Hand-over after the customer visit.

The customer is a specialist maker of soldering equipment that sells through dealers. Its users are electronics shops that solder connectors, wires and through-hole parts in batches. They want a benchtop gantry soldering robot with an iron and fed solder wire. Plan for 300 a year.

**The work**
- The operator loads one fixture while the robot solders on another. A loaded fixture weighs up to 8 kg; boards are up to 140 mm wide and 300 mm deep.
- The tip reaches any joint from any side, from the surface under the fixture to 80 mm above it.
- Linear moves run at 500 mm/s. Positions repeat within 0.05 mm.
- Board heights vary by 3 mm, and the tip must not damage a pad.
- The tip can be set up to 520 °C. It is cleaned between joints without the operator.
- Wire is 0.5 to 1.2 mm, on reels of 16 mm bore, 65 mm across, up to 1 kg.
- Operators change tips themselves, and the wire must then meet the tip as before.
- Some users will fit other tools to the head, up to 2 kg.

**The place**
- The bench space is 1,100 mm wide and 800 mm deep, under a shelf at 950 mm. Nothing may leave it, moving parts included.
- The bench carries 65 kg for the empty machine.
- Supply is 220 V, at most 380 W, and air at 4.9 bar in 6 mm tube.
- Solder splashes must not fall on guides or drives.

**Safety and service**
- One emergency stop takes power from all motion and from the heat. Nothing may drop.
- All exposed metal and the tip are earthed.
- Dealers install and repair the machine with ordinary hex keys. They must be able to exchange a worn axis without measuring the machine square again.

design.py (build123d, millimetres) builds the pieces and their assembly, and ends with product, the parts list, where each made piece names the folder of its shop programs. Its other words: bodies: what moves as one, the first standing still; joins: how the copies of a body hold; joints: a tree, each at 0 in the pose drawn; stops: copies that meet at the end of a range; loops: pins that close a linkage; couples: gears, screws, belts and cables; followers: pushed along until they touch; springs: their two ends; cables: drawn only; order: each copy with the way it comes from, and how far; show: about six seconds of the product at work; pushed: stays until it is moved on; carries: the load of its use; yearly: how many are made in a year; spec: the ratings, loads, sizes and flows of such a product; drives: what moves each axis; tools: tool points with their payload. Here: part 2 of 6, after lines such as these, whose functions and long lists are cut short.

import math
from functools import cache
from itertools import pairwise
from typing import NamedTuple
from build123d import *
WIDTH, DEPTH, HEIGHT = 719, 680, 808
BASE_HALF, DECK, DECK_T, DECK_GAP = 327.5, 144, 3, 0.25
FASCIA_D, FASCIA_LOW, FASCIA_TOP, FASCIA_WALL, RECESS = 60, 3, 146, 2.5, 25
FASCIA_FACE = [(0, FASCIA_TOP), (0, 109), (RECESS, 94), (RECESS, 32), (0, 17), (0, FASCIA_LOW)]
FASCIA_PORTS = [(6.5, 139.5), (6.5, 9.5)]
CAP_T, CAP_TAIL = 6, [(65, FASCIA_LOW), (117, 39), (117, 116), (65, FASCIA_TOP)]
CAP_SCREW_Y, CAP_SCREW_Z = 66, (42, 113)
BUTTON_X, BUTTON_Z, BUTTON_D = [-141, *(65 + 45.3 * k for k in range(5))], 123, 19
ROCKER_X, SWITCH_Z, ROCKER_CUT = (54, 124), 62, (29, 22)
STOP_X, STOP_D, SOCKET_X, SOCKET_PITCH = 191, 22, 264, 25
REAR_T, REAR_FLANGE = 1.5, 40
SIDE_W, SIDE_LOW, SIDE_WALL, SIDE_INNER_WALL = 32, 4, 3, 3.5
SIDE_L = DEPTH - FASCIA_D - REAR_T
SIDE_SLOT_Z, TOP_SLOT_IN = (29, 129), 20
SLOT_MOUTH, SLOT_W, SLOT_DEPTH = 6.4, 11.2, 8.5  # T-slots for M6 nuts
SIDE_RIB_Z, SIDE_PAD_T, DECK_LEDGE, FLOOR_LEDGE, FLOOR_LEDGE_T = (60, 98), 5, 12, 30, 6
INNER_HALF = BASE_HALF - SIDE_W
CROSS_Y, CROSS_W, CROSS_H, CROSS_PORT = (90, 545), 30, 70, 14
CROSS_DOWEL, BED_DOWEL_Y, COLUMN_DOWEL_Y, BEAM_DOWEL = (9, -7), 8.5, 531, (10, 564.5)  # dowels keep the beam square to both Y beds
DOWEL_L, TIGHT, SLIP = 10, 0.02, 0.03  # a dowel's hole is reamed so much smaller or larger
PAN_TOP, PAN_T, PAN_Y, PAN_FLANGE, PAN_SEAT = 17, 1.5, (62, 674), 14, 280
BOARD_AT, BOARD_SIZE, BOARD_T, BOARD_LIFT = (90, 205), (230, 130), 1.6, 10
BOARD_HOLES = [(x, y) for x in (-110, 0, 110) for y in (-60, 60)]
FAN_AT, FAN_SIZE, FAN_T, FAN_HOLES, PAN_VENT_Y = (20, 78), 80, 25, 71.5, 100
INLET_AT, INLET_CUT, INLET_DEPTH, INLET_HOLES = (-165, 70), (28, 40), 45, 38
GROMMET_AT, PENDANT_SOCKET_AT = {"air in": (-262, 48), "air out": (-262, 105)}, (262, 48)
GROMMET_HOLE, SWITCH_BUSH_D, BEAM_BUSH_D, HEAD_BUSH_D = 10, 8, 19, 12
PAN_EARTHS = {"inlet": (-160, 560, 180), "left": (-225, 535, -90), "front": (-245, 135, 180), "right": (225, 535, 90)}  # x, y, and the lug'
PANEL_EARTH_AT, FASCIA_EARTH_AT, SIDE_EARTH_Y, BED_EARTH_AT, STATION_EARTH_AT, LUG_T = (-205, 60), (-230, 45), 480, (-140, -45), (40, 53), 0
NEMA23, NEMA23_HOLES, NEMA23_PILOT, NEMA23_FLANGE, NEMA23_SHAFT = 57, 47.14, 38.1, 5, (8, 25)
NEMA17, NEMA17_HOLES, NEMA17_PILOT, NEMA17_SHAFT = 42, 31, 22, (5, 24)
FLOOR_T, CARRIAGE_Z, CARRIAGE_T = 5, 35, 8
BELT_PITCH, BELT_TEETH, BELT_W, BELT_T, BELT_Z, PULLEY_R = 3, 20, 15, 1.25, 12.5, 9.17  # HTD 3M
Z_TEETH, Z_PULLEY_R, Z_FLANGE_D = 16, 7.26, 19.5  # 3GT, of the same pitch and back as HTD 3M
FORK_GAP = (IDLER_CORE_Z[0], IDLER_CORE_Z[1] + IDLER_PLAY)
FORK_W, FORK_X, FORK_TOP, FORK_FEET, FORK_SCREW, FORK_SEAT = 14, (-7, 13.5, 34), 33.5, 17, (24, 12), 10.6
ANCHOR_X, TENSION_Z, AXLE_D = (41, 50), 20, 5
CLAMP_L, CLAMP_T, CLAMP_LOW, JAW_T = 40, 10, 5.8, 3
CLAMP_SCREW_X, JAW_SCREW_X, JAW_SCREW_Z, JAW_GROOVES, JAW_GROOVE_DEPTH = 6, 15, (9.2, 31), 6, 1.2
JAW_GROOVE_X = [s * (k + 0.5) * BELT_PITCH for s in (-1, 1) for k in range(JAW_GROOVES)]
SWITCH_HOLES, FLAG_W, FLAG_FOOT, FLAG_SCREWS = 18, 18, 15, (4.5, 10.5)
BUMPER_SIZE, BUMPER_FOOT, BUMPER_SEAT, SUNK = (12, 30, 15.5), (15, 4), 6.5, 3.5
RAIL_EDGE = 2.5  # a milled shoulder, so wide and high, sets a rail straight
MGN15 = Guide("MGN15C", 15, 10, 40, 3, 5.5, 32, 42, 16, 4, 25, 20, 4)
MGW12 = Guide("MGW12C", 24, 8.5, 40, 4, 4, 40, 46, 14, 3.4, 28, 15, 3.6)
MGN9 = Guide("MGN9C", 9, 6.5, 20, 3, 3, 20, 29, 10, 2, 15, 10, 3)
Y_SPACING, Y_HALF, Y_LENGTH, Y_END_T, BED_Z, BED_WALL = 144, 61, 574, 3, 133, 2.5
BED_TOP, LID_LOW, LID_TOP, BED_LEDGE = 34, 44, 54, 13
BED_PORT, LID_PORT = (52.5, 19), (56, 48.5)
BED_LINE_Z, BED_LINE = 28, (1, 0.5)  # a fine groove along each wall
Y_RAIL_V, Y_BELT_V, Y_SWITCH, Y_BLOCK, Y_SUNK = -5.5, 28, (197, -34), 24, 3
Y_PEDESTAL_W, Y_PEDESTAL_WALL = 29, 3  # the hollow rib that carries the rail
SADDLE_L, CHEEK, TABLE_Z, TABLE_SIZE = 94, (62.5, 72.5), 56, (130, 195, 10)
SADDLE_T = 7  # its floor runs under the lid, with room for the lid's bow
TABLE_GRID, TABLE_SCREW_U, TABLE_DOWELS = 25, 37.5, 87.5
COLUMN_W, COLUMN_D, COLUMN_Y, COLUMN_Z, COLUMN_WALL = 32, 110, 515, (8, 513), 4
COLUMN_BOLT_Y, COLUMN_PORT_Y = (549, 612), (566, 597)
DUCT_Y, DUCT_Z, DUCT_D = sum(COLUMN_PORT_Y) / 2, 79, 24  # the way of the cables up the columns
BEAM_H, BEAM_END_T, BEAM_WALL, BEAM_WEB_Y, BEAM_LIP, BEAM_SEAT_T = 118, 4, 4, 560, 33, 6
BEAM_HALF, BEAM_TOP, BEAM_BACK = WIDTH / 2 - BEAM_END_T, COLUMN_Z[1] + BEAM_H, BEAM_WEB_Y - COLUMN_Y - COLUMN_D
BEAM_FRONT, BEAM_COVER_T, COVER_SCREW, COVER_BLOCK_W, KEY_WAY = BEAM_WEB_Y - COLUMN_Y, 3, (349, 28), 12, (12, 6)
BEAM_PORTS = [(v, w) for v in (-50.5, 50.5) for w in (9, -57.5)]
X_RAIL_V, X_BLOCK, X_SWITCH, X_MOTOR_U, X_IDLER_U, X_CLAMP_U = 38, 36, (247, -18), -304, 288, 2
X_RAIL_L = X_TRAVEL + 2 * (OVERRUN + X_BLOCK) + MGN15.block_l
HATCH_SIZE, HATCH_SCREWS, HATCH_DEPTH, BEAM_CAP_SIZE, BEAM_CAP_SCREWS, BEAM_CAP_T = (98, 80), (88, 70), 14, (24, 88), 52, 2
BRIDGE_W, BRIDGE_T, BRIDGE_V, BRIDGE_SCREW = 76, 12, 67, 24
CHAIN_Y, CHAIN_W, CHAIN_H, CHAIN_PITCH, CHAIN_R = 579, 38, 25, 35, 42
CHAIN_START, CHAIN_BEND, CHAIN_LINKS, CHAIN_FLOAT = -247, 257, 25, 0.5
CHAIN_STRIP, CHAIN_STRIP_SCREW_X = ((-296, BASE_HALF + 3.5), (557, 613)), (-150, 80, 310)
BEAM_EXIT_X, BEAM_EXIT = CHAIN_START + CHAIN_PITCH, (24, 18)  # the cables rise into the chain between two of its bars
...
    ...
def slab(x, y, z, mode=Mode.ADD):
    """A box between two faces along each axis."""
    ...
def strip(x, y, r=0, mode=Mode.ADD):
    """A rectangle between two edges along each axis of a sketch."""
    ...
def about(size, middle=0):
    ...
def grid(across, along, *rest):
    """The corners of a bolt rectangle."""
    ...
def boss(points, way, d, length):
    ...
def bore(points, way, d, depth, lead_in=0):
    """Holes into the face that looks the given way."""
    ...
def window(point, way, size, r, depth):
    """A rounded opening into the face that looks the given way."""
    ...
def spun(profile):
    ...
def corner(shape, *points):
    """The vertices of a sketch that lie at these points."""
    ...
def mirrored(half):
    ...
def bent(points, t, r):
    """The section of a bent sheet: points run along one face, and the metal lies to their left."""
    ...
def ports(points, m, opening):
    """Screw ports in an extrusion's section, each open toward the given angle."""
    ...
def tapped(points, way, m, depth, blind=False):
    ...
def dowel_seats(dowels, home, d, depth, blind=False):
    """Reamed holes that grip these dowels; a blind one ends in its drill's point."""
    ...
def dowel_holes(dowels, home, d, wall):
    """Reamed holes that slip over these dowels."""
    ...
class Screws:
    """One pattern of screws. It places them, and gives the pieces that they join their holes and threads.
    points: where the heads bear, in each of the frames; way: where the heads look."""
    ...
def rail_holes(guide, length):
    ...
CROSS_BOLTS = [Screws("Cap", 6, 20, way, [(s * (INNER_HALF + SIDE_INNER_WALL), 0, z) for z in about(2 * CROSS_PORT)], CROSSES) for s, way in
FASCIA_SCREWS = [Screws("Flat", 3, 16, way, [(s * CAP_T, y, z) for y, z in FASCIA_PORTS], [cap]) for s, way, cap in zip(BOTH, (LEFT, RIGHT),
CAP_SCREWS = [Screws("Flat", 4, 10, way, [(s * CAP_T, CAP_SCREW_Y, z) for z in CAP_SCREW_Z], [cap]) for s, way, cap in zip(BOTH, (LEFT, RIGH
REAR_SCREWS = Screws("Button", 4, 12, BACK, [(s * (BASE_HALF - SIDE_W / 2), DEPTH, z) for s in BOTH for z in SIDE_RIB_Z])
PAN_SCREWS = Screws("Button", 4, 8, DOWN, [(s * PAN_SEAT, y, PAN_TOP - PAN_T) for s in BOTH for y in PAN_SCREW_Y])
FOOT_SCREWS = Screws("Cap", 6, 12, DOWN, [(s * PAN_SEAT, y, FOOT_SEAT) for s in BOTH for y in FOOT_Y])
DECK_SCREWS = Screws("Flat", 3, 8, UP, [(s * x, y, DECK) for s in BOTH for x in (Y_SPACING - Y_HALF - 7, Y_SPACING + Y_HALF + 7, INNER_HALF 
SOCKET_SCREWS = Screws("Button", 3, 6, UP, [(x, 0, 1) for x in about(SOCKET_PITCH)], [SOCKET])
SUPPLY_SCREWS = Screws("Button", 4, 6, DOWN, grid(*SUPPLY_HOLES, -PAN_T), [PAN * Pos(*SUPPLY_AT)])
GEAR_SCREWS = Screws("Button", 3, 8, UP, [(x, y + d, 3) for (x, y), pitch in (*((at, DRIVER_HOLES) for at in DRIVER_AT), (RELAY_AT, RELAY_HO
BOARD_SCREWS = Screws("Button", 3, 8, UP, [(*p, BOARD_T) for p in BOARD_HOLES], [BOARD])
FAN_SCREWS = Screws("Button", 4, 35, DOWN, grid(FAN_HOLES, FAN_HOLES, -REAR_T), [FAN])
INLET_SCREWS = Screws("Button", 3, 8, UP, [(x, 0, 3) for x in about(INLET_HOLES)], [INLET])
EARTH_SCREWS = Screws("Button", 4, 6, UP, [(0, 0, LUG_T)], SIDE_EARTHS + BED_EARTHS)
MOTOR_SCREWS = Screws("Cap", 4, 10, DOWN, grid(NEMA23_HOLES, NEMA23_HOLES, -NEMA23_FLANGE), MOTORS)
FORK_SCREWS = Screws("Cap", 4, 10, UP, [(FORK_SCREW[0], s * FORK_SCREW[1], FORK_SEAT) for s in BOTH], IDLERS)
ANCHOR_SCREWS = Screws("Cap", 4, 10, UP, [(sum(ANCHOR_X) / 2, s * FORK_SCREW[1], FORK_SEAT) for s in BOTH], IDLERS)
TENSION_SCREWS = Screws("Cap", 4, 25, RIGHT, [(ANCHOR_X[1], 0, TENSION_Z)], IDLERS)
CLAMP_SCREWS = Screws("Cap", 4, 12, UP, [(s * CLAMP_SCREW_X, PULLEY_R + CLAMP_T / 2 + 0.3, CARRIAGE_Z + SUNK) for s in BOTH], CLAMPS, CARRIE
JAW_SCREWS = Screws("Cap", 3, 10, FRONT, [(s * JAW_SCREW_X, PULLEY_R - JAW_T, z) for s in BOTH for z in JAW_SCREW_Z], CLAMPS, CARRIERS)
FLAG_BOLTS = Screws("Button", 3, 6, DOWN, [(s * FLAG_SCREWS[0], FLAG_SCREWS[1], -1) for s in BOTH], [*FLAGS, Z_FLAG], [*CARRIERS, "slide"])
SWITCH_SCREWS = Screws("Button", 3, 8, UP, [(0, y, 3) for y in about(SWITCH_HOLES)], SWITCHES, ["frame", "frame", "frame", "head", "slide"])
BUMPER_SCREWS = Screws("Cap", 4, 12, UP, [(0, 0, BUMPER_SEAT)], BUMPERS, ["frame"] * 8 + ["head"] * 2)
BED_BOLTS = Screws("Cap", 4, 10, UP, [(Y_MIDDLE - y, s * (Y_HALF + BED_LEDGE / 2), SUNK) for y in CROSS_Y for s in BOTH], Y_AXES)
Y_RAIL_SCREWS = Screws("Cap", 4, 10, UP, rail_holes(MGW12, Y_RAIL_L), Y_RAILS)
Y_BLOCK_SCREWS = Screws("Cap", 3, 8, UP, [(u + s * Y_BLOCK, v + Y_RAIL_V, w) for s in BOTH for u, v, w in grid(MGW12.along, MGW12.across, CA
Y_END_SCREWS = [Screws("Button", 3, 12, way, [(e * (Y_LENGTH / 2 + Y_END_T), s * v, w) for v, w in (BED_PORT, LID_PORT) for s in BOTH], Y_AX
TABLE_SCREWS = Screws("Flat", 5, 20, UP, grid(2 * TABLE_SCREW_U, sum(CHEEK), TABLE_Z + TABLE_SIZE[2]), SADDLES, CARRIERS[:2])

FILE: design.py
COLUMN_BOLTS = [Screws("Cap", 6, 12, way, [(s * (BASE_HALF + COLUMN_WALL), y, z) for y in COLUMN_BOLT_Y for z in SIDE_SLOT_Z]) for s, way in zip(BOTH, (LEFT, RIGHT))]
BEAM_BOLTS = Screws("Cap", 6, 20, UP, [(column.position.X, y, COLUMN_Z[1] + BEAM_WALL) for column in COLUMNS for y in COLUMN_PORT_Y])
BEAM_END_SCREWS = Screws("Flat", 4, 12, RIGHT, [(BEAM_END_T, v, w) for v, w in BEAM_PORTS], BEAM_ENDS)
BEAM_CAP_BOLTS = Screws("Button", 3, 6, UP, [(0, y, BEAM_CAP_T) for y in about(BEAM_CAP_SCREWS)], BEAM_CAPS)
HATCH_BOLTS = Screws("Button", 3, 5, DOWN, grid(*HATCH_SCREWS, -1), [HATCH])
COVER_BLOCK_SCREWS = Screws("Cap", 4, 20, UP, [(COVER_SCREW[0] - BEAM_HALF, s * X_RAIL_V, CARRIAGE_Z - MGN15.top + 14) for s in BOTH], BEAM_ENDS)
COVER_SCREWS = Screws("Button", 4, 10, UP, grid(2 * COVER_SCREW[0], 2 * COVER_SCREW[1], BEAM_FRONT + BEAM_COVER_T), [X_AXIS])
X_RAIL_SCREWS = Screws("Cap", 3, 12, UP, rail_holes(MGN15, X_RAIL_L), X_RAILS)
X_BLOCK_SCREWS = Screws("Cap", 3, 8, UP, grid(MGN15.along, MGN15.across, MGN15.top + CARRIAGE_T - SUNK), X_BLOCKS, "head")
BRIDGE_BACK_SCREWS = Screws("Cap", 5, 20, BACK, [(s * BRIDGE_SCREW, BRIDGE_L + CARRIAGE_T, 0) for s in BOTH], BRIDGES, "head")
BRIDGE_FRONT_SCREWS = Screws("Cap", 5, 16, FRONT, [(s * BRIDGE_SCREW, -4.5, 0) for s in BOTH], BRIDGES, "head")
CHAIN_FOOT_SCREWS = Screws("Button", 3, 8, UP, [(CHAIN_START - CHAIN_TONGUE[0], CHAIN_Y + s * CHAIN_TONGUE[1], BEAM_TOP + BEAM_CAP_T + 2) for s in BOTH])
CHAIN_STRIP_SCREWS = Screws("Button", 3, 6, UP, [(x, CHAIN_STRIP[1][1] - 6, BEAM_TOP + BEAM_CAP_T) for x in CHAIN_STRIP_SCREW_X])
CHAIN_HEAD_SCREWS = Screws("Button", 3, 5, UP, [(PINS[-1][0] - CHAIN_TONGUE[0], CHAIN_Y + s * CHAIN_TONGUE[1], HEAD_Z + SHELF_Z + 2) for s in BOTH], body="head")

HEAD_SIDE_SCREWS = [Screws("Button", 3, 10, way, [(s * HEAD_HALF, HEAD_BACK_T / 2, z) for z in HEAD_SIDE_SCREW_Z], [HEAD], "head") for s, way in zip(BOTH, (LEFT, RIGHT))]
HEAD_CAP_POINTS = [(s * x, y) for s in BOTH for x, y in (COVER_PORT, (HEAD_CAP_SCREW_X, HEAD_BACK_T / 2))]
HEAD_TOP_SCREWS = Screws("Flat", 3, 12, UP, [(*p, HEAD_H) for p in HEAD_CAP_POINTS], [HEAD], "head")
HEAD_FLOOR_SCREWS = Screws("Flat", 3, 10, DOWN, [(*p, 0) for p in HEAD_CAP_POINTS], [HEAD], "head")
SHELF_SCREWS = Screws("Button", 4, 10, BACK, [(x, HEAD_BACK_T + SHELF_T, SHELF_Z - 20) for x in (-14, 48)], [HEAD], "head")
HOOD_SCREWS = Screws("Button", 3, 5, UP, [(x + s * 8.5, y, SHELF_Z + 1) for s, x in zip(BOTH, HOOD_X) for y in (30, 95)], [HEAD], "head")
HEAD_PLUG_SCREWS = Screws("Button", 3, 6, UP, [(0, y, 3) for y in (-HEAD_PLUG_HOLES, -HEAD_PLUG_HOLES / 2)], [HEAD_PLUG], "head")
Z_RAIL_SCREWS = Screws("Cap", 3, 12, UP, rail_holes(MGN15, Z_RAIL_L), [Z_RAIL], "head")
Z_BLOCK_SCREWS = Screws("Cap", 3, 8, UP, grid(MGN15.along, MGN15.across, MGN15.top + CARRIAGE_T - SUNK), Z_BLOCKS, "slide")
Z_MOTOR_SCREWS = Screws("Cap", 4, 12, DOWN, grid(NEMA23_HOLES, NEMA23_HOLES, -NEMA23_FLANGE), [Z_MOTOR], "head")
Z_PULLEY_SCREW = Screws("Set", 4, 5, BACK, [(0, NEMA23_SHAFT[0] / 2 + 4.5, HEAD_BACK_T + Z_BELT_Y - 5)], [Z_MOTOR], "z rotor")
Z_IDLER_SCREW = Screws("Cap", 5, 30, UP, [(0, 0, Z_BELT_Y + Z_BELT_W + 1.5)], [Z_IDLER], "head")
Z_JAW_SCREWS = Screws("Cap", 3, 16, RIGHT, [(Z_BELT_X + Z_PULLEY_R + BELT_T + Z_STRAP_T - Z_EAR_X, SLIDE_FACE + CARRIAGE_T / 2, s * Z_JAW_SCREW) for s in BOTH], [Z_JAW], "slide")
R_BLOCK_BOLTS = Screws("Cap", 5, 16, FRONT, [(SHAFT_AT[0] + s * R_BLOCK_SCREWS[0], SLIDE_FACE - R_FLANGE[1], z) for s in BOTH for z in R_BLOCK_SCREWS[1]], [HEAD], "slide")
R_PLATE_SCREWS = Screws("Flat", 3, 12, UP, grid(2 * R_PLATE_SCREW, 2 * R_PLATE_SCREW, R_PLATE_TOP), [R_AXIS], "slide")
R_MOTOR_SCREWS = Screws("Cap", 3, 8, UP, grid(NEMA17_HOLES, NEMA17_HOLES, R_PLATE_T), [R_MOTOR], "slide")
R_BRACKET_SCREWS = Screws("Button", 3, 8, UP, [(x, 12, R_BRACKET_T) for x in about(12)], [R_BRACKET], "slide")
TIE_MOUNT_SCREWS = Screws("Button", 3, 6, UP, [(0, 0, MOUNT_SEAT)], TIE_MOUNTS, ["head", "head", "slide", "slide"])
R_PINION_SCREW = Screws("Set", 3, 5, BACK, [(0, NEMA17_SHAFT[0] / 2 + 4.5, R_PINION_SPAN[0] - 5)], [R_MOTOR], "r rotor")
R_WHEEL_SCREW = Screws("Set", 4, 6, BACK, [(0, SHAFT_FLAT + 6, R_BELT_SPAN[0] - 5)], [R_SHAFT], "shaft")

PINCH_SCREW = Screws("Cap", 4, 25, BACK, [(PINCH_X, IRON_PLATE_Y, CLAMP_SIZE[2] / 2)], [TOOL], "shaft")
IRON_PLATE_SCREWS = Screws("Cap", 4, 16, BACK, [(-PINCH_X, IRON_PLATE_Y + IRON_PLATE_T, z) for z in about(12, CLAMP_SIZE[2] / 2)], [TOOL], "shaft")
SPRING_BLOCK_SCREWS = Screws("Cap", 3, 12, BACK, [(SPRING_X, IRON_PLATE_Y + IRON_PLATE_T, z) for z in about(10, sum(SPRING_BLOCK_Z) / 2)], [TOOL], "shaft")
IRON_RAIL_SCREWS = Screws("Cap", 3, 8, UP, rail_holes(MGN9, IRON_PLATE_Z[1] - IRON_PLATE_Z[0]), IRON_RAILS, "shaft")
IRON_BLOCK_SCREWS = Screws("Cap", 3, 6, UP, grid(MGN9.along, MGN9.across, MGN9.top + IRON_SLIDER_T - SUNK), IRON_BLOCKS, "iron")
HOLDER_SCREWS = Screws("Flat", 4, 12, BACK, [(0, SLIDER_FACE + IRON_SLIDER_T, z) for z in HOLDER_SCREW_Z], [TOOL], "iron")
SPRING_LOCK = Screws("Set", 3, 3, FRONT, [(SPRING_X, SLIDER_FACE + IRON_SLIDER_T / 2 - 4.5, SPRING_LOCK_Z)], [TOOL], "iron")
HOLDER_LOCK = Screws("Set", 4, 10, FRONT, [(0, -HANDLE_D / 2 - 9.98, HOLDER_LOCK_Z)], [IRON], "iron")
ARM_LOCK = Screws("Set", 4, 12, BACK, [(0, HANDLE_D / 2 + 11.98, sum(ARM_Z) / 2)], [GUIDE], "iron")
ROD_LOCK = Screws("Set", 3, 4, FRONT, [(0, ROD_Y - ROD_D / 2 - 4, sum(ARM_Z) / 2)], [GUIDE], "iron")
SWIVEL_LOCKS = Screws("Cap", 3, 6, DOWN, [(0, 0, -ROD_D / 2 - 6)], SWIVELS, "iron")
LINK_SCREWS = Screws("Cap", 3, 6, UP, [(0, 0, SWIVEL_X[1] + LINK_T)], SWIVELS, "iron")

FEEDER_SCREWS = Screws("Flat", 4, 12, RIGHT, [(FEEDER_X[1] + HEAD_SIDE_T, y, z) for y, z in FEEDER_SCREW_AT], [FEEDER], "head")
FEED_MOTOR_SCREWS = Screws("Flat", 3, 6, UP, grid(NEMA17_HOLES, NEMA17_HOLES, CASE_WALL), [FEED_MOTOR], "head")
FACE_SCREWS = Screws("Flat", 3, 16, FRONT, [(x, 0, z) for x, z in FACE_SCREW_AT], [FEEDER], "head")
WIRE_GUIDE_SCREWS = Screws("Button", 3, 12, UP, [(0, 0, 8)], WIRE_GUIDES, "head")
WHEEL_SCREW = Screws("Set", 3, 4, RIGHT, [(NEMA17_SHAFT[0] / 2 + 3.5, 0, 9)], [WHEEL], "wheel")
ROLLER_SCREW = Screws("Cap", 3, 14, UP, [(0, 0, 6)], [ROLLER], "lever")
PRESS_SCREW = Screws("Set", 5, 6, DOWN, [(*PRESS_AT, PRESS_Z[0] - 6)], [FEEDER], "head")
FLANK_SCREWS = Screws("Button", 3, 6, LEFT, [(FEEDER_X[0] - FLANK_T, y, z) for y in FLANK_SCREW_Y for z in FLANK_SCREW_Z], [FEEDER], "head")
NOZZLE_SCREWS = Screws("Cap", 3, 12, FRONT, [(ROLLER_X + 0.5, 3 - NOZZLE_BLOCK[1], z) for z in NOZZLE_SCREW_Z], [FEEDER], "head")
NOZZLE_LOCK = Screws("Set", 3, 4, FRONT, [(NIP_X, WIRE_Y - 6.48, NOZZLE_LOCK_Z)], [FEEDER], "head")
BIN_BOLTS = Screws("Button", 3, 8, DOWN, [(x, FACE_T / 2, FEEDER_Z[0] - 3) for x in BIN_SCREW_X], [FEEDER], "head")
SPINDLE_SCREW = Screws("Flat", 5, 16, DOWN, [(0, 0, -HEAD_SIDE_T)], [SPINDLE], "head")

STATION_PORT_POINTS = [(s * x, y) for s in BOTH for x, y in STATION_PORTS]
STATION_TOP_SCREWS = Screws("Flat", 3, 12, UP, [(*p, STATION_H) for p in STATION_PORT_POINTS], [STATION])
STATION_FLOOR_SCREWS = Screws("Flat", 3, 12, DOWN, [(*p, 0) for p in STATION_PORT_POINTS], [STATION])
HANDLE_BOLTS = Screws("Button", 4, 8, UP, [(x, HANDLE_AT[1], STATION_H + 4) for x in about(HANDLE_SCREWS, HANDLE_AT[0])], [STATION])
HEATER_BOARD_SCREWS = Screws("Button", 3, 8, UP, [(*p, BOARD_T) for p in HEATER_BOARD_HOLES], [HEATER_BOARD])
STATION_CASE_SCREWS = Screws("Flat", 3, 8, RIGHT, [(0, y, z) for y in (30, 60) for z in (15, 130)], [STATION_BRACKET])
STATION_BOLTS = Screws("Button", 4, 8, LEFT, [(-STATION_BRACKET_T, 107, z) for z in (15, 72.5, 130)], [STATION_BRACKET])
CLEANER_BOLT = Screws("Flat", 6, 14, UP, [(0, 0, CLEANER_T)], T_NUTS[-1:])

BOX_SCREW = Screws("Cap", 4, 10, FRONT, [(0, 0, BOX_SCREW_Z)], [CLEANER])
BOX_LID_SCREW = Screws("Button", 3, 5, BACK, [(x, BOX_SIZE[1] + BOX_LID_T, CLEANER_T + BOX_SIZE[2] - 12) for x in about(30)], [CLEANER])
REGULATOR_BOLTS = Screws("Button", 4, 8, LEFT, [(-WIDTH / 2 - REGULATOR_BRACKET_T, y, REGULATOR_AT[2] - 25) for y in about(28, REGULATOR_AT[1])])
HOLSTER_SCREWS = Screws("Button", 3, 5, RIGHT, [(HOLSTER_T, y, 25) for y in (-22, 14)], [HOLSTER])


# ---------------------------------------------------------------- Base
def t_slot(place):
    with Locations(place):
        strip((0, SIDE_WALL), about(SLOT_MOUTH), mode=CUT)
        strip((SIDE_WALL, SLOT_DEPTH), about(SLOT_W), mode=CUT)


@cache
def side_section():
    """The right side's extrusion, x out from its outer face and y up."""
    inner, back = SIDE_INNER_WALL - SIDE_W, SLOT_DEPTH + 2.5
    with BuildSketch() as section:
        strip((-SIDE_W, 0), (SIDE_LOW, DECK))
        fillet(corner(section, (0, DECK), (0, SIDE_LOW)), 2.5)
        strip((inner, -SIDE_WALL), (SIDE_LOW + SIDE_WALL, DECK - SIDE_WALL), mode=CUT)
        for z in SIDE_SLOT_Z:
            strip((-back, -SIDE_WALL), about(SLOT_W + 5, z))
            t_slot(Location((0, z, 0), 180))
        strip((inner, -back), (DECK - back, DECK - SIDE_WALL))
        t_slot(Location((-TOP_SLOT_IN, DECK, 0), -90))
        for z in SIDE_RIB_Z:
            strip((inner, -SIDE_WALL), about(2.5, z))
        ports([(-SIDE_W / 2, z) for z in SIDE_RIB_Z], 4, 90)
        for z in CAP_SCREW_Z:
            strip((-SIDE_PAD_T, -SIDE_WALL), about(10, z))
        strip((-SIDE_W - DECK_LEDGE, -SIDE_W), (DECK - DECK_T - 5, DECK - DECK_T))
        strip((-SIDE_W - FLOOR_LEDGE, -SIDE_W), (PAN_TOP, PAN_TOP + FLOOR_LEDGE_T))
    return section.sketch


@cache
def make_base_side_right():
    home = SIDES[1]
    with BuildPart() as side:
        extrude(Plane.XZ * side_section(), SIDE_L, dir=BACK)
        CROSS_BOLTS[1].holes(side, home, SIDE_INNER_WALL, sunk=SIDE_W)
        bore([(0, DUCT_Y - FASCIA_D, DUCT_Z)], RIGHT, DUCT_D, SIDE_W)
        dowel_holes(CROSS_DOWELS[1::2], home, 4, SIDE_INNER_WALL)
        dowel_seats(COLUMN_DOWELS[2:], home, 5, SIDE_PAD_T)
        CAP_SCREWS[1].threads(side, home, through=CAP_T + SIDE_PAD_T)
        REAR_SCREWS.threads(side, home, through=14)
        for screws, depth in ((DECK_SCREWS, 9), (PAN_SCREWS, 9), (FOOT_SCREWS, 13), (EARTH_SCREWS, 9)):
            screws.threads(side, home, through=depth)
    return side.part


@cache
def make_base_side_left():
    return mirror(make_base_side_right(), Plane.YZ)


@cache
def cross_section():
    with BuildSketch() as section:
        RectangleRounded(CROSS_W, CROSS_H, 2)
        RectangleRounded(CROSS_W - 6, CROSS_H - 10, 1.5, mode=CUT)
        for z in about(2 * CROSS_PORT):
            strip(about(CROSS_W), about(3, z))
            ports([(0, z)], 6, 90 if z < 0 else -90)
        strip((CROSS_DOWEL[0] - 4, CROSS_W / 2), (-CROSS_PORT, CROSS_DOWEL[1] + 4))
    return section.sketch


@cache
def make_cross_member():
    # Ties the sides together and carries both Y beds
    with BuildPart() as member:
        extrude(Plane.YZ * cross_section(), INNER_HALF, both=True)
        for bolts in CROSS_BOLTS:
            bolts.threads(member, CROSSES[0], through=22)
        BED_BOLTS.threads(member, CROSSES[0], through=10)
        dowel_seats(CROSS_DOWELS[:2], CROSSES[0], 4, DOWEL_L - 2, blind=True)
        for k, home in enumerate(CROSSES):
            dowel_seats(BED_DOWELS[k::2], home, 4, 5)
    return member.part


@cache
def fascia_section():
    with BuildSketch() as section:
        add(bent([(FASCIA_D, FASCIA_TOP), *FASCIA_FACE, (FASCIA_D, FASCIA_LOW)], FASCIA_WALL, 0.5))
        for port, opening in zip(FASCIA_PORTS, (-45, 0)):
            ports([port], 3, opening)
        strip((FASCIA_WALL, FASCIA_PORTS[0][0] - 2), (FASCIA_PORTS[0][1], FASCIA_TOP - FASCIA_WALL))
        strip((FASCIA_WALL, FASCIA_PORTS[0][0]), (FASCIA_PORTS[0][1] + 2, FASCIA_TOP - FASCIA_WALL))
        strip((FASCIA_WALL, FASCIA_PORTS[1][0] - 2), (FASCIA_LOW + FASCIA_WALL, FASCIA_PORTS[1][1]))
        strip((FASCIA_WALL, FASCIA_PORTS[1][0]), (FASCIA_LOW + FASCIA_WALL, FASCIA_PORTS[1][1] - 2))
    return section.sketch


@cache
def make_fascia():
    with BuildPart() as fascia:
        extrude(Plane.YZ * fascia_section(), BASE_HALF, both=True)
        bore([(x, 0, BUTTON_Z) for x in BUTTON_X], FRONT, BUTTON_D + 0.2, FASCIA_WALL)
        bore([(STOP_X, RECESS, SWITCH_Z)], FRONT, STOP_D + 0.3, FASCIA_WALL)
        for x in ROCKER_X:
            window((x, RECESS, SWITCH_Z), FRONT, ROCKER_CUT, 2.1, FASCIA_WALL)
        window((SOCKET_X, RECESS, SWITCH_Z), FRONT, (20, 11), 3, FASCIA_WALL)  # for a DE-9 socket
        SOCKET_SCREWS.holes(fascia)
        bore([(*FASCIA_EARTH_AT, FASCIA_LOW)], DOWN, 4, FASCIA_WALL)  # for an earth stud
        for screws in FASCIA_SCREWS:
            screws.threads(fascia, through=17)
    return fascia.part


@cache
def make_fascia_cap_right():
    with BuildPart() as cap:
        with BuildSketch(Plane.YZ) as shape:
            add(outline([*FASCIA_FACE, *CAP_TAIL]))
            fillet(shape.vertices(), 3)
        extrude(amount=CAP_T, dir=RIGHT)
        FASCIA_SCREWS[1].holes(cap, CAPS[1])
        CAP_SCREWS[1].holes(cap, CAPS[1])
    return cap.part


@cache
def make_fascia_cap_left():
    return mirror(make_fascia_cap_right(), Plane.YZ)


@cache
def make_floor_pan():
    # Carries the supply, the drivers and the board; air comes in by its slots
    front, rear = PAN_Y
    with BuildPart() as pan:
        section = bent([(front, PAN_FLANGE), (front, -PAN_T), (rear, -PAN_T), (rear, PAN_FLANGE)], PAN_T, PAN_T)
        extrude(Plane.YZ * section, INNER_HALF - FLOOR_LEDGE - 3, both=True)
        slab(about(2 * INNER_HALF - 2), (front + 6, rear - 6), (-PAN_T, 0))
        for screws in (PAN_SCREWS, FOOT_SCREWS, SUPPLY_SCREWS):
            screws.holes(pan, PAN)
        bore([(x, y, 0) for x, y, _ in GEAR_SCREWS.points() + BOARD_SCREWS.points()], UP, CLINCH[3][0], PAN_T)
        bore([(x, y, 0) for x, y, _ in PAN_EARTHS.values()], UP, 4, PAN_T)
        with BuildSketch():
            with Locations((0, PAN_VENT_Y)), GridLocations(14, 0, 22, 1):
                SlotOverall(44, 5, rotation=90)
        extrude(amount=-PAN_T, mode=CUT)
    return pan.part


@cache
def make_rear_panel():
    # Its top flange closes the deck
    with BuildPart() as panel:
        section = bent([(0, SIDE_LOW), (0, DECK + REAR_T + 0.3), (-REAR_FLANGE, DECK + REAR_T + 0.3)], REAR_T, 1)
        extrude(Plane.YZ * section, BASE_HALF, both=True)
        REAR_SCREWS.holes(panel, REAR)
        FAN_SCREWS.holes(panel, REAR)
        bore([(x, 0, z) for x, _, z in INLET_SCREWS.points()], BACK, CLINCH[3][0], REAR_T)
        bore([(x, 0, z) for x, z in GROMMET_AT.values()], BACK, GROMMET_HOLE, REAR_T)
        bore([(PENDANT_SOCKET_AT[0], 0, PENDANT_SOCKET_AT[1])], BACK, 12.2, REAR_T)  # for an M12 connector
        bore([(PANEL_EARTH_AT[0], 0, PANEL_EARTH_AT[1])], BACK, 4, REAR_T)
        window((INLET_AT[0], 0, INLET_AT[1]), BACK, INLET_CUT, 2, REAR_T)  # for an IEC C14 inlet
        for z in range(-32, 33, 8):
            window((FAN_AT[0], 0, FAN_AT[1] + z), BACK, (2 * round(math.sqrt(37**2 - z**2)), 5), 2.5, REAR_T)
    return panel.part


def deck_panel(width, home):
    with BuildPart() as panel:
        slab(about(width - 2 * DECK_GAP), about(Y_LENGTH + 2 * Y_END_T - 2 * DECK_GAP), (-DECK_T, 0))
        DECK_SCREWS.holes(panel, home)
    return panel.part


@cache
def make_middle_deck():
    return deck_panel(2 * (Y_SPACING - Y_HALF), MIDDLE_DECK)


@cache
def make_side_deck():
    return deck_panel(INNER_HALF - Y_SPACING - Y_HALF, SIDE_DECKS[1])


def circuit_board(size, holes):
    with BuildPart() as board:
        with BuildSketch():
            Rectangle(*size)
            with Locations(*holes):
                Circle(1.6, mode=CUT)
        extrude(amount=BOARD_T)
    return board.part


@cache
def make_motion_board():
    # Signal processor, program memory, step outputs and isolated inputs
    return circuit_board(BOARD_SIZE, BOARD_HOLES)


# ---------------------------------------------------------------- Pieces that the three belt drives share
def motor_seat(part, home, motor, through, wall):
    """A pilot for a 57 mm motor, with a way through the wall for its pulley."""
    with Locations(home.inverse() * motor):
        bore([(0, 0, 0)], DOWN, NEMA23_PILOT + 0.1, 2, lead_in=0.5)
        bore([(0, 0, 0)], DOWN, through, wall)


def drive_holes(part, home, k, rail_screws, seat_t):
    """All that a belt drive needs of its bed."""
    motor_seat(part, home, MOTORS[k], 26, FLOOR_T)
    for screws in (MOTOR_SCREWS, FORK_SCREWS, ANCHOR_SCREWS):
        screws.threads(part, home, through=11)
    SWITCH_SCREWS.threads(part, home, through=8)
    rail_screws.threads(part, home, through=12)
    BUMPER_SCREWS.threads(part, home, through=BUMPER_SEAT + seat_t)
    bore([tuple((home.inverse() * SWITCH_BUSHES[k]).position)], UP, SWITCH_BUSH_D, FLOOR_T)


@cache
def make_idler_fork():
    nose, root, back = FORK_X
    with BuildPart() as fork:
        with BuildSketch(Plane.XY.offset(FLOOR_T)) as plan:
            strip((nose, back), about(FORK_W))
            fillet(plan.vertices().group_by(Axis.X)[0], 5)
        extrude(amount=FORK_TOP - FLOOR_T)
        with BuildSketch(Plane.XY.offset(FLOOR_T)) as feet:
            strip((root, back), about(2 * FORK_FEET))
            strip((0, root), about(FORK_W))
            fillet(corner(feet, *((root, y) for y in about(FORK_W))), 5.5)
        extrude(amount=FORK_SEAT - FLOOR_T)
        slab((nose, root), about(FORK_W), FORK_GAP, CUT)
        bore([(0, 0, FORK_TOP)], UP, AXLE_D - TIGHT, FORK_TOP, lead_in=0.4)
        for s in BOTH:
            window((FORK_SCREW[0], s * FORK_SCREW[1], FORK_SEAT), UP, (12, CLEARANCE[4]), 3, FORK_SEAT - FLOOR_T)
        tapped([(back, 0, TENSION_Z)], RIGHT, 4, 14, blind=True)
    return fork.part


@cache
def make_fork_anchor():
    with BuildPart() as anchor:
        slab(ANCHOR_X, about(2 * FORK_FEET), (FLOOR_T, FORK_SEAT))
        slab(ANCHOR_X, about(FORK_W), (FLOOR_T, TENSION_Z + 6))
        ANCHOR_SCREWS.holes(anchor, IDLERS[0])
        TENSION_SCREWS.holes(anchor, IDLERS[0])
    return anchor.part


@cache
def make_belt_clamp():
    with BuildPart() as clamp:
        slab(about(CLAMP_L), (PULLEY_R, PULLEY_R + CLAMP_T), (CLAMP_LOW, CARRIAGE_Z))
        slab(about(CLAMP_L), (PULLEY_R, PULLEY_R + BELT_T), (BELT_Z - 0.25, BELT_Z + BELT_W + 0.25), CUT)
        CLAMP_SCREWS.threads(clamp, CLAMPS[0])
        JAW_SCREWS.threads(clamp, CLAMPS[0], through=JAW_T + CLAMP_T)
    return clamp.part


@cache
def make_belt_jaw():
    # Its grooves take six teeth of each belt end
    with BuildPart() as jaw:
        slab(about(CLAMP_L), (PULLEY_R - JAW_T, PULLEY_R), (CLAMP_LOW, CARRIAGE_Z - 0.5))
        for x in JAW_GROOVE_X:
            slab(about(2, x), (PULLEY_R - JAW_GROOVE_DEPTH, PULLEY_R), (CLAMP_LOW, CARRIAGE_Z), CUT)
        JAW_SCREWS.holes(jaw, CLAMPS[0])
    return jaw.part


def flag(reach):
    with BuildPart() as vane:
        extrude(Plane.YZ * bent([(FLAG_FOOT, 0), (-0.5, 0), (-0.5, -reach)], 1, 1), FLAG_W / 2, both=True)
        FLAG_BOLTS.holes(vane, FLAGS[0])
    return vane.part


@cache
def make_home_flag():
    return flag(CARRIAGE_Z - FLOOR_T - 5)


# ---------------------------------------------------------------- Y units
@cache
def bed_section(stock=0):
    """stock: what the die leaves on the rail's seat and shoulder for the mill. All but its walls is"""
    seat, edge = CARRIAGE_Z - MGW12.top, Y_RAIL_V + MGW12.w / 2
    with BuildSketch() as section:
        strip(about(2 * Y_HALF), (0, FLOOR_T))
        for s in BOTH:
            strip((s * (Y_HALF - BED_WALL), s * Y_HALF), (0, BED_TOP))
            strip((s * Y_HALF, s * (Y_HALF + BED_LEDGE)), (0, DECK - DECK_T - BED_Z))
            strip((s * (Y_HALF - BED_LINE[1]), s * Y_HALF), about(BED_LINE[0], BED_LINE_Z), mode=CUT)
            strip((s * BED_PORT[0], s * Y_HALF), about(3, BED_PORT[1]))
        ports([(s * BED_PORT[0], BED_PORT[1]) for s in BOTH], 3, 90)
        strip(about(Y_PEDESTAL_W, Y_RAIL_V), (FLOOR_T, seat + stock))
        strip((edge - stock, edge + RAIL_EDGE), (seat - 3, seat + RAIL_EDGE))
        strip(about(Y_PEDESTAL_W - 2 * Y_PEDESTAL_WALL, Y_RAIL_V), (FLOOR_T, seat - 7), mode=CUT)
    return section.sketch


@cache
def make_y_bed():
    home = Y_AXES[0]
    with BuildPart() as bed:
        extrude(Plane.YZ * bed_section(), Y_LENGTH / 2, both=True)
        drive_holes(bed, home, 0, Y_RAIL_SCREWS, 7)
        BED_BOLTS.holes(bed, home, sunk=5)
        dowel_holes(BED_DOWELS[:2], home, 4, DECK - DECK_T - BED_Z)
        DECK_SCREWS.threads(bed, home, through=12)
        EARTH_SCREWS.threads(bed, home, through=LUG_T + FLOOR_T)
        for screws in Y_END_SCREWS:
            screws.threads(bed, home, through=13)
    return bed.part


@cache
def lid_section():
    with BuildSketch() as section:
        strip(about(2 * Y_HALF), (LID_LOW, LID_TOP))
        fillet(section.vertices().group_by(Axis.Y)[-1], 1.5)
        strip(about(2 * LID_PORT[0]), (LID_LOW, LID_TOP - 2.2), mode=CUT)
        for s in BOTH:
            ports([(s * LID_PORT[0], LID_PORT[1])], 3, 90 + 90 * s)
    return section.sketch


@cache
def make_y_lid():
    with BuildPart() as lid:
        extrude(Plane.YZ * lid_section(), Y_LENGTH / 2, both=True)
        for screws in Y_END_SCREWS:
            screws.threads(lid, Y_AXES[0], through=13)
    return lid.part


@cache
def make_y_end_plate():
    with BuildPart() as plate:
        with BuildSketch(Plane.YZ):
            strip(about(2 * Y_HALF), (0, LID_TOP), 1.5)
        extrude(amount=Y_END_T)
        Y_END_SCREWS[1].holes(plate, Y_AXES[0] * Pos(Y_LENGTH / 2, 0, 0))
    return plate.part


@cache
def make_saddle():
    # Its cheeks pass the lid on both sides
    home = SADDLES[0]
    with BuildPart() as saddle:
        slab(about(SADDLE_L), about(2 * CHEEK[1]), (CARRIAGE_Z, TABLE_Z))
        slab(about(SADDLE_L), about(2 * CHEEK[0]), (CARRIAGE_Z + SADDLE_T, TABLE_Z), CUT)
        Y_BLOCK_SCREWS.holes(saddle, home, sunk=Y_SUNK)
        CLAMP_SCREWS.holes(saddle, home, sunk=CARRIAGE_T)
        FLAG_BOLTS.threads(saddle, home, through=1 + SADDLE_T)
        TABLE_SCREWS.threads(saddle, home)
    return saddle.part


@cache
def make_table():
    length, width, t = TABLE_SIZE
    with BuildPart() as table:
        with BuildSketch(Plane.XY.offset(TABLE_Z)):
            RectangleRounded(length, width, 1)
        extrude(amount=t)
        TABLE_SCREWS.holes(table, SADDLES[0])
        tapped([(u * TABLE_GRID, v * TABLE_GRID, TABLE_Z + t) for u in range(-2, 3) for v in range(-3, 4)], UP, 4, t)
        bore([(0, s * TABLE_DOWELS, TABLE_Z + t) for s in BOTH], UP, 5, t, lead_in=0.4)  # for a fixture's dowels
    return table.part


# ---------------------------------------------------------------- Bridge
@cache
def column_section():
    # The cables climb between its two ribs
    with BuildSketch() as section:
        strip(about(COLUMN_W), (0, COLUMN_D), 1.5)
        strip(about(COLUMN_W - 2 * COLUMN_WALL), (COLUMN_WALL, COLUMN_D - COLUMN_WALL), 1, CUT)
        for y, opening in zip(COLUMN_PORT_Y, (-90, 90)):
            strip(about(COLUMN_W), about(2.5, y - COLUMN_Y))
            ports([(0, y - COLUMN_Y)], 6, opening)
        for s in BOTH:
            strip((s * (BEAM_DOWEL[0] - 3.5), s * (COLUMN_W / 2 - 1)), about(7, BEAM_DOWEL[1] - COLUMN_Y))
    return section.sketch


def column(k, inward):
    with BuildPart() as post:
        extrude(column_section(), COLUMN_Z[1] - COLUMN_Z[0])
        COLUMN_BOLTS[k].holes(post, COLUMNS[k], COLUMN_WALL, sunk=COLUMN_W)
        BEAM_BOLTS.threads(post, COLUMNS[k], through=22)
        dowel_holes(COLUMN_DOWELS[2 * k : 2 * k + 2], COLUMNS[k], 5, COLUMN_WALL)
        dowel_seats([BEAM_DOWELS[k]], COLUMNS[k], 4, DOWEL_L - 2, blind=True)
        bore([(inward[0] * COLUMN_W / 2, DUCT_Y - COLUMN_Y, DUCT_Z - COLUMN_Z[0])], inward, DUCT_D, COLUMN_WALL)
    return post.part


@cache
def make_column_left():
    with BuildPart() as post:
        add(column(0, RIGHT))
        STATION_BOLTS.threads(post, COLUMNS[0], through=9)
        REGULATOR_BOLTS.threads(post, COLUMNS[0], through=9)
        bore([(-COLUMN_W / 2, DUCT_Y - COLUMN_Y, STATION_DUCT_Z - COLUMN_Z[0])], LEFT, STATION_DUCT_D, COLUMN_WALL)
    return post.part


@cache
def make_column_right():
    with BuildPart() as post:
        add(column(1, LEFT))
        HOLSTER_SCREWS.threads(post, COLUMNS[1], through=6)
    return post.part


@cache
def beam_section(stock=0):
    """A closed rear chamber for motor and cables; a web with two rail seats, the lower with a shoulder; lips over the rails"""
    half, seat = BEAM_H / 2, CARRIAGE_Z - MGN15.top
    inner = X_RAIL_V - MGN15.w / 2
    with BuildSketch() as section:
        strip(about(BEAM_H), (BEAM_BACK, BEAM_LIP), 1)
        strip(about(BEAM_H - 2 * BEAM_WALL), (BEAM_BACK + 3, 0), 1, CUT)
        strip(about(BEAM_H - 2 * BEAM_WALL), (FLOOR_T, BEAM_LIP), mode=CUT)
        for s in BOTH:
            strip((s * inner, s * half), (FLOOR_T, seat - 1))
            strip(about(MGN15.w, s * X_RAIL_V), (FLOOR_T, seat + stock))
            strip((s * (inner + 3), s * 47), (FLOOR_T, seat - BEAM_SEAT_T), mode=CUT)
        strip((inner + MGN15.w - stock, inner + MGN15.w + RAIL_EDGE), (seat - 1, seat + RAIL_EDGE))
        for v, w in BEAM_PORTS:
            if w < 0:
                strip((v, math.copysign(half - 1, v)), (BEAM_BACK + 1, w))
            ports([(v, w)], 4, 90 + math.copysign(90 if w > 0 else 45, v))
    return section.sketch


@cache
def make_beam():
    top = -BEAM_H / 2
    with BuildPart() as beam:
        extrude(Plane.YZ * beam_section(), BEAM_HALF, both=True)
        drive_holes(beam, X_AXIS, 2, X_RAIL_SCREWS, BEAM_SEAT_T)
        BEAM_BOLTS.holes(beam, X_AXIS, BEAM_WALL, sunk=BEAM_H)
        dowel_holes(BEAM_DOWELS, X_AXIS, 4, BEAM_WALL)
        bore([(s * COLUMNS[1].position.X, -top, BEAM_WEB_Y - DUCT_Y) for s in BOTH], BACK, BEAM_BUSH_D, BEAM_WALL)
        window((-BEAM_EXIT_X, top, BEAM_WEB_Y - CHAIN_Y), FRONT, BEAM_EXIT, 6, BEAM_WALL)
        window((X_MOTOR_U + 5, 0, BEAM_BACK), DOWN, (HATCH_SCREWS[0] - 14, HATCH_SCREWS[1] - 10), 5, 3)
        for screws, depth in ((BEAM_END_SCREWS, 14), (BEAM_CAP_BOLTS, None), (HATCH_BOLTS, 5), (CHAIN_FOOT_SCREWS, 8), (CHAIN_STRIP_SCREWS, 6), (COVER_BLOCK_SCREWS, 20)):
            screws.threads(beam, X_AXIS, through=depth)
    return beam.part


@cache
def make_beam_end_plate():
    with BuildPart() as plate:
        with BuildSketch(Plane.YZ):
            strip(about(BEAM_H), (BEAM_BACK, BEAM_FRONT), 1)
        extrude(amount=BEAM_END_T)
        BEAM_END_SCREWS.holes(plate, BEAM_ENDS[0])
    return plate.part


def lid(size, z, screws, home, r=3):
    with BuildPart() as plate:
        with BuildSketch(Plane.XY.offset(z[0])):
            RectangleRounded(*size, r)
        extrude(amount=z[1] - z[0])
        screws.holes(plate, home)
    return plate.part


@cache
def make_beam_cap():
    return lid(BEAM_CAP_SIZE, (0, BEAM_CAP_T), BEAM_CAP_BOLTS, BEAM_CAPS[0])


@cache
def make_motor_hatch():
    # A low hood over the end of the X motor
    (length, width), wall, deep = HATCH_SIZE, HATCH_SCREWS[0] / 2 - 7, -HATCH_DEPTH
    with BuildPart() as hatch:
        hat = [(length / 2, 0), (wall, 0), (wall, deep + 1), (-wall, deep + 1), (-wall, 0), (-length / 2, 0)]
        extrude(Plane.XZ * bent(hat, 1, 1), width / 2, both=True)
        for turn in (0, 180):
            flap = bent([(width / 2 - 5, deep), (width / 2 + 3, deep), (width / 2 + 3, -0.5)], 1, 1)
            extrude(Rot(0, 0, turn) * (Plane.YZ * flap), wall - 2, both=True)
        HATCH_BOLTS.holes(hatch, HATCH)
    return hatch.part


@cache
def make_chain_strip():
    # The chain's lower run lies on it, level with the cap that it runs on to
    with BuildPart() as track:
        with BuildSketch(Plane.XY.offset(BEAM_TOP)):
            strip(*CHAIN_STRIP, 3)
            strip(about(BEAM_EXIT[0] + 4, BEAM_EXIT_X), about(BEAM_EXIT[1] + 4, CHAIN_Y), 8, CUT)
        extrude(amount=BEAM_CAP_T)
        CHAIN_FOOT_SCREWS.holes(track)
        CHAIN_STRIP_SCREWS.holes(track)
    return track.part


@cache
def make_beam_cover():
    return lid((2 * BEAM_HALF, BEAM_H), (BEAM_FRONT, BEAM_FRONT + BEAM_COVER_T), COVER_SCREWS, X_AXIS, 1)

@cache
def make_cover_block():
    # Stands on both rail seats and carries the cover's end; a key reaches the belt's tension screw through its foot
    across, foot = about(COVER_BLOCK_W, COVER_SCREW[0] - BEAM_HALF), CARRIAGE_Z - MGN15.top
    with BuildPart() as block:
        slab(across, about(2 * X_RAIL_V + MGN15.w - 1), (foot, BEAM_FRONT))
        slab(across, about(KEY_WAY[0]), (foot, foot + KEY_WAY[1]), CUT)
        COVER_BLOCK_SCREWS.holes(block, BEAM_ENDS[0], sunk=15)
        COVER_SCREWS.threads(block, BEAM_ENDS[0])
    return block.part


@cache
def make_x_carriage():
    # Its ears reach out over and under the beam's cover
    with BuildPart() as carriage:
        with BuildSketch(Plane.XY.offset(CARRIAGE_Z)) as plan:
            Rectangle(2 * X_BLOCK + MGN15.block_l, 2 * X_RAIL_V + MGN15.block_w + 4)
            Rectangle(BRIDGE_W, 2 * BRIDGE_V + BRIDGE_T)
            fillet(plan.vertices(), 5.5)
        extrude(amount=CARRIAGE_T)
        X_BLOCK_SCREWS.holes(carriage, X_AXIS, sunk=SUNK)
        CLAMP_SCREWS.holes(carriage, X_AXIS, sunk=CARRIAGE_T)
        BRIDGE_BACK_SCREWS.holes(carriage, X_AXIS)
        FLAG_BOLTS.threads(carriage, X_AXIS, through=1 + CARRIAGE_T)
    return carriage.part


@cache
def make_head_bridge():
    with BuildPart() as bridge:
        slab(about(BRIDGE_W), (0, BRIDGE_L), about(BRIDGE_T))
        window((0, BRIDGE_L / 2, BRIDGE_T / 2), UP, (30, 44), 6, BRIDGE_T)
        BRIDGE_BACK_SCREWS.threads(bridge, BRIDGES[0])
        BRIDGE_FRONT_SCREWS.threads(bridge, BRIDGES[0])
    return bridge.part


# ---------------------------------------------------------------- Head
@cache
def make_head_back():
    # Carries the Z rail and drive
    with BuildPart() as back:
        slab(about(2 * HEAD_IN), (0, HEAD_BACK_T), (HEAD_FLOOR_T, HEAD_EAVE))
        motor_seat(back, HEAD, Z_MOTOR, 22, HEAD_BACK_T)
        window((Z_BELT_X, 0, Z_IDLER_Z), FRONT, (CLEARANCE[5], 13), 3, HEAD_BACK_T)
        bore([(HEAD_DUCT[0], 0, HEAD_DUCT[1])], FRONT, HEAD_DUCT_D, HEAD_BACK_T)
        BRIDGE_FRONT_SCREWS.holes(back, HEAD, sunk=6)
        for screws in (Z_RAIL_SCREWS, Z_MOTOR_SCREWS, BUMPER_SCREWS, SWITCH_SCREWS, SHELF_SCREWS):
            screws.threads(back, HEAD, through=17)
        for screws in (*HEAD_SIDE_SCREWS, HEAD_TOP_SCREWS, HEAD_FLOOR_SCREWS, TIE_MOUNT_SCREWS):
            screws.threads(back, HEAD)
    return back.part


@cache
def make_head_side_left():
    with BuildPart() as side:
        slab((-HEAD_HALF, -HEAD_IN), (HEAD_SEAM, HEAD_BACK_T), (HEAD_FLOOR_T, HEAD_EAVE))
        for screws in (HEAD_SIDE_SCREWS[0], FEEDER_SCREWS, SPINDLE_SCREW):
            screws.holes(side, HEAD)
        bore([(-HEAD_HALF, FEEDER_AT[1] + FEEDER_DUCT[0], FEEDER_AT[2] + FEEDER_DUCT[1])], LEFT, HEAD_BUSH_D, HEAD_SIDE_T)
        bore([(-HEAD_HALF, y, SIDE_HOLE_Z) for y in SIDE_HOLE_Y], LEFT, CLEARANCE[3], HEAD_SIDE_T)
    return side.part


@cache
def make_head_side_right():
    with BuildPart() as side:
        slab((HEAD_IN, HEAD_HALF), (HEAD_SEAM, HEAD_BACK_T), (HEAD_FLOOR_T, HEAD_EAVE))
        HEAD_SIDE_SCREWS[1].holes(side, HEAD)
    return side.part


@cache
def cover_section():
    with BuildSketch() as section:
        add(outline(mirrored([*COVER_FACE, *COVER_INSIDE])))
        for s in BOTH:
            ports([(s * COVER_PORT[0], COVER_PORT[1])], 3, 90 + 30 * s)
    return section.sketch


@cache
def make_head_cover():
    with BuildPart() as cover:
        extrude(Plane.XY.offset(HEAD_FLOOR_T) * cover_section(), HEAD_EAVE - HEAD_FLOOR_T, dir=UP)
        HEAD_TOP_SCREWS.threads(cover, HEAD, through=13)
        HEAD_FLOOR_SCREWS.threads(cover, HEAD, through=11)
    return cover.part


def head_cap(z, screws):
    nose, shoulder, flank = COVER_FACE[0], COVER_FACE[8], COVER_FACE[10]
    with BuildPart() as cap:
        with BuildSketch(Plane.XY.offset(z[0])) as plan:
            add(outline(mirrored([(nose[0] + 5, nose[1]), shoulder, flank, (HEAD_HALF, HEAD_BACK_T)])))
            fillet(plan.vertices(), 2)
        extrude(amount=z[1] - z[0], dir=UP)
        screws.holes(cap, HEAD)
    return cap.part


@cache
def make_head_top_cap():
    with BuildPart() as cap:
        add(head_cap((HEAD_EAVE, HEAD_H), HEAD_TOP_SCREWS))
        bore([(*OUTLET_AT, HEAD_H)], UP, 12.2, HEAD_CAP_T)  # for an M12 connector
    return cap.part


@cache
def make_head_bottom_cap():
    with BuildPart() as cap:
        add(head_cap((0, HEAD_FLOOR_T), HEAD_FLOOR_SCREWS))
        bore([(*SHAFT_AT, HEAD_FLOOR_T)], UP, SHAFT_D + 2, HEAD_FLOOR_T)
    return cap.part


@cache
def make_chain_shelf():
    # Carries the chain's moving end, the head's plug and the hood
    reach = CHAIN_Y + CHAIN_W / 2 + 2 - HEAD_Y
    with BuildPart() as shelf:
        section = bent([(reach, SHELF_Z), (HEAD_BACK_T, SHELF_Z), (HEAD_BACK_T, SHELF_Z - 30)], SHELF_T, SHELF_T)
        extrude(Plane.YZ.offset(SHELF_X[0]) * section, SHELF_X[1] - SHELF_X[0], dir=RIGHT)
        SHELF_SCREWS.holes(shelf, HEAD)
        HOOD_SCREWS.threads(shelf, HEAD, through=5)
        CHAIN_HEAD_SCREWS.threads(shelf, HEAD, through=5)
        HEAD_PLUG_SCREWS.threads(shelf, HEAD, through=6)
    return shelf.part


@cache
def make_motor_hood():
    # Covers the Z motor and its brake; the cables pass under its rear flap
    (left, right), front = HOOD_X, HEAD_BACK_T + 0.5
    with BuildPart() as hood:
        hat = [(left - 13, SHELF_Z), (left + 1, SHELF_Z), (left + 1, HOOD_TOP - 1), (right - 1, HOOD_TOP - 1), (right - 1, SHELF_Z), (right + 13, SHELF_Z)]
        extrude(Plane.XZ.offset(-front) * bent(hat, 1, 1), HOOD_BACK - 3 - front, dir=BACK)
        flap = bent([(HOOD_BACK, SHELF_Z + 24), (HOOD_BACK, HOOD_TOP), (HOOD_BACK - 10, HOOD_TOP)], 1, 1)
        extrude(Plane.YZ.offset(left + 3) * flap, right - left - 6, dir=RIGHT)
        HOOD_SCREWS.holes(hood, HEAD)
    return hood.part


@cache
def make_z_slide():
    left, right, top = SHAFT_AT[0] - R_FLANGE[0] / 2, MGN15.block_w / 2 + 2, Z_SLIDE_Z + Z_BLOCK + MGN15.block_l / 2
    with BuildPart() as slide:
        with BuildSketch(Plane.XZ.offset(MGN15.top)) as plan:
            strip((left, right), (R_BLOCK_Z[0], top))
            strip((right, Z_EAR_X), (Z_JAW_Z - Z_JAW_L / 2 - 4, top))
            fillet(corner(plan, (right, Z_JAW_Z - Z_JAW_L / 2 - 4)), 5.5)
        extrude(amount=CARRIAGE_T)
        Z_BLOCK_SCREWS.holes(slide, HEAD, sunk=SUNK)
        R_BLOCK_BOLTS.threads(slide, HEAD, through=R_FLANGE[1] + CARRIAGE_T)
        FLAG_BOLTS.threads(slide, HEAD, through=1 + CARRIAGE_T)
        Z_JAW_SCREWS.threads(slide, HEAD)
    return slide.part


Z_BELT_IN = Z_BELT_X + Z_PULLEY_R - Z_EAR_X  # from the slide's edge to the belt's teeth


@cache
def make_z_belt_jaw():
    # Its grooves take six teeth of each belt end
    with BuildPart() as jaw:
        slab((0, Z_BELT_IN), (SLIDE_FACE - 4, -1), about(Z_JAW_L))
        for z in JAW_GROOVE_X:
            slab((Z_BELT_IN - JAW_GROOVE_DEPTH, Z_BELT_IN), (-Z_BELT_Y - Z_BELT_W - 1.5, 0), about(2, z), CUT)
        Z_JAW_SCREWS.holes(jaw, Z_JAW)
    return jaw.part


@cache
def make_z_belt_strap():
    # Rocks on its heel and presses the belt into the jaw
    with BuildPart() as strap:
        slab((Z_BELT_IN + BELT_T, Z_BELT_IN + BELT_T + Z_STRAP_T), (SLIDE_FACE - 4, -1), about(Z_JAW_L))
        slab((Z_BELT_IN, Z_BELT_IN + BELT_T), (SLIDE_FACE - 4, SLIDE_FACE), about(Z_JAW_L))
        Z_JAW_SCREWS.holes(strap, Z_JAW)
    return strap.part


@cache
def make_z_flag():
    return flag(MGN15.top - 5)


@cache
def make_r_block():
    # Both bearings lie in one bore, the lower on a lip; the home switch stands on the step
    (low, high), back = R_BLOCK_Z, SLIDE_FACE - SHAFT_AT[1]
    with BuildPart() as block:
        with BuildSketch(Plane.XY.offset(low)) as plan:
            strip(about(R_BLOCK_W), (-R_BLOCK_W / 2, back))
            strip(about(R_FLANGE[0]), (back - R_FLANGE[1], back))
        extrude(amount=high - low)
        slab(about(R_FLANGE[0]), (R_STEP[0], back), (R_STEP[1], high), CUT)
        bore([(0, 0, high)], UP, R_SEAT_D, high - low - R_LIP, lead_in=0.5)
        bore([(0, 0, high)], UP, R_CLEAR_D, high - low)
        R_BLOCK_BOLTS.holes(block, R_AXIS)
        R_PLATE_SCREWS.threads(block, R_AXIS)
        R_BRACKET_SCREWS.threads(block, R_AXIS)
    return block.part


@cache
def make_r_plate():
    # Presses the wave washer on the upper bearing, carries the stop ring on a spigot and the R motor in slots
    top, half, middle, run = R_PLATE_TOP, NEMA17 / 2, R_CENTRES + sum(R_SLACK) / 2, R_SLACK[1] - R_SLACK[0]
    left, right, ear = -STOP_PIN[0] - 4, R_CENTRES + half + 2, (-5, 27.5)
    with BuildPart() as plate:
        with BuildSketch(Plane.XY.offset(R_BLOCK_Z[1])) as plan:
            strip((left, right), (-half, half + 1.3), 5.5)
            strip((left, ear[0]), (0, ear[1]), 2.2)
            fillet(corner(plan, (ear[0], half + 1.3)), 2.2)
        extrude(amount=R_PLATE_T)
        boss([(0, 0, top)], UP, *RING_SPIGOT)
        bore([(0, 0, top + RING_SPIGOT[1])], UP, 18, R_PLATE_T + RING_SPIGOT[1])
        window((middle, 0, top), UP, (NEMA17_PILOT + 0.4 + run, NEMA17_PILOT + 0.4), 12, R_PLATE_T)
        for x, y in grid(NEMA17_HOLES, NEMA17_HOLES):
            window((middle + x, y, top), UP, (CLEARANCE[3] + run, CLEARANCE[3]), 2, R_PLATE_T)
        R_PLATE_SCREWS.holes(plate, R_AXIS)
        dowel_seats([pin * Pos(0, 0, R_PLATE_T) for pin in STOP_PINS], R_AXIS, STOP_PIN[1], R_PLATE_T)
    return plate.part


def ring_profile(inner, outer, low, high):
    return [(inner / 2, low), (outer / 2 - 0.3, low), (outer / 2, low + 0.3), (outer / 2, high - 0.3), (outer / 2 - 0.3, high), (inner / 2, high)]


R_SLEEVE_PROFILE = ring_profile(JOURNAL_D + 0.2, 16.5, R_SEATS[0] + R_BEARING[2], R_SEATS[1] - R_BEARING[2])
R_COLLAR_PROFILE = ring_profile(JOURNAL_D + 0.2, 16.5, R_SEATS[1], DOG_Z)
TOOL_SHOULDER, SHAFT_SHOULDER, SHAFT_TOP = SHAFT_LOW + CLAMP_SIZE[2], R_SEATS[0], R_NUT_Z + 9.5
SHAFT_PROFILE = [
    (0, SHAFT_LOW), (5.2, SHAFT_LOW), (JOURNAL_D / 2, SHAFT_LOW + 0.8), (JOURNAL_D / 2, TOOL_SHOULDER), (SHAFT_D / 2, TOOL_SHOULDER), (SHAFT_D / 2, SHAFT_SHOULDER), (JOURNAL_D / 2, SHAFT_SHOULDER),
    (JOURNAL_D / 2, R_NUT_Z - 0.5), (5.2, R_NUT_Z - 0.5), (5.2, R_NUT_Z + 1.5), (JOURNAL_D / 2, R_NUT_Z + 1.5), (JOURNAL_D / 2, SHAFT_TOP - 0.8), (5.2, SHAFT_TOP), (0, SHAFT_TOP),
]


@cache
def make_shaft_sleeve():
    # Between the inner rings. Nothing lies between the outer rings, so the wave washer's 100 N go through the balls of both bearings
    return spun(R_SLEEVE_PROFILE)


@cache
def make_shaft_collar():
    # Between the upper inner ring and the dog
    return spun(R_COLLAR_PROFILE)
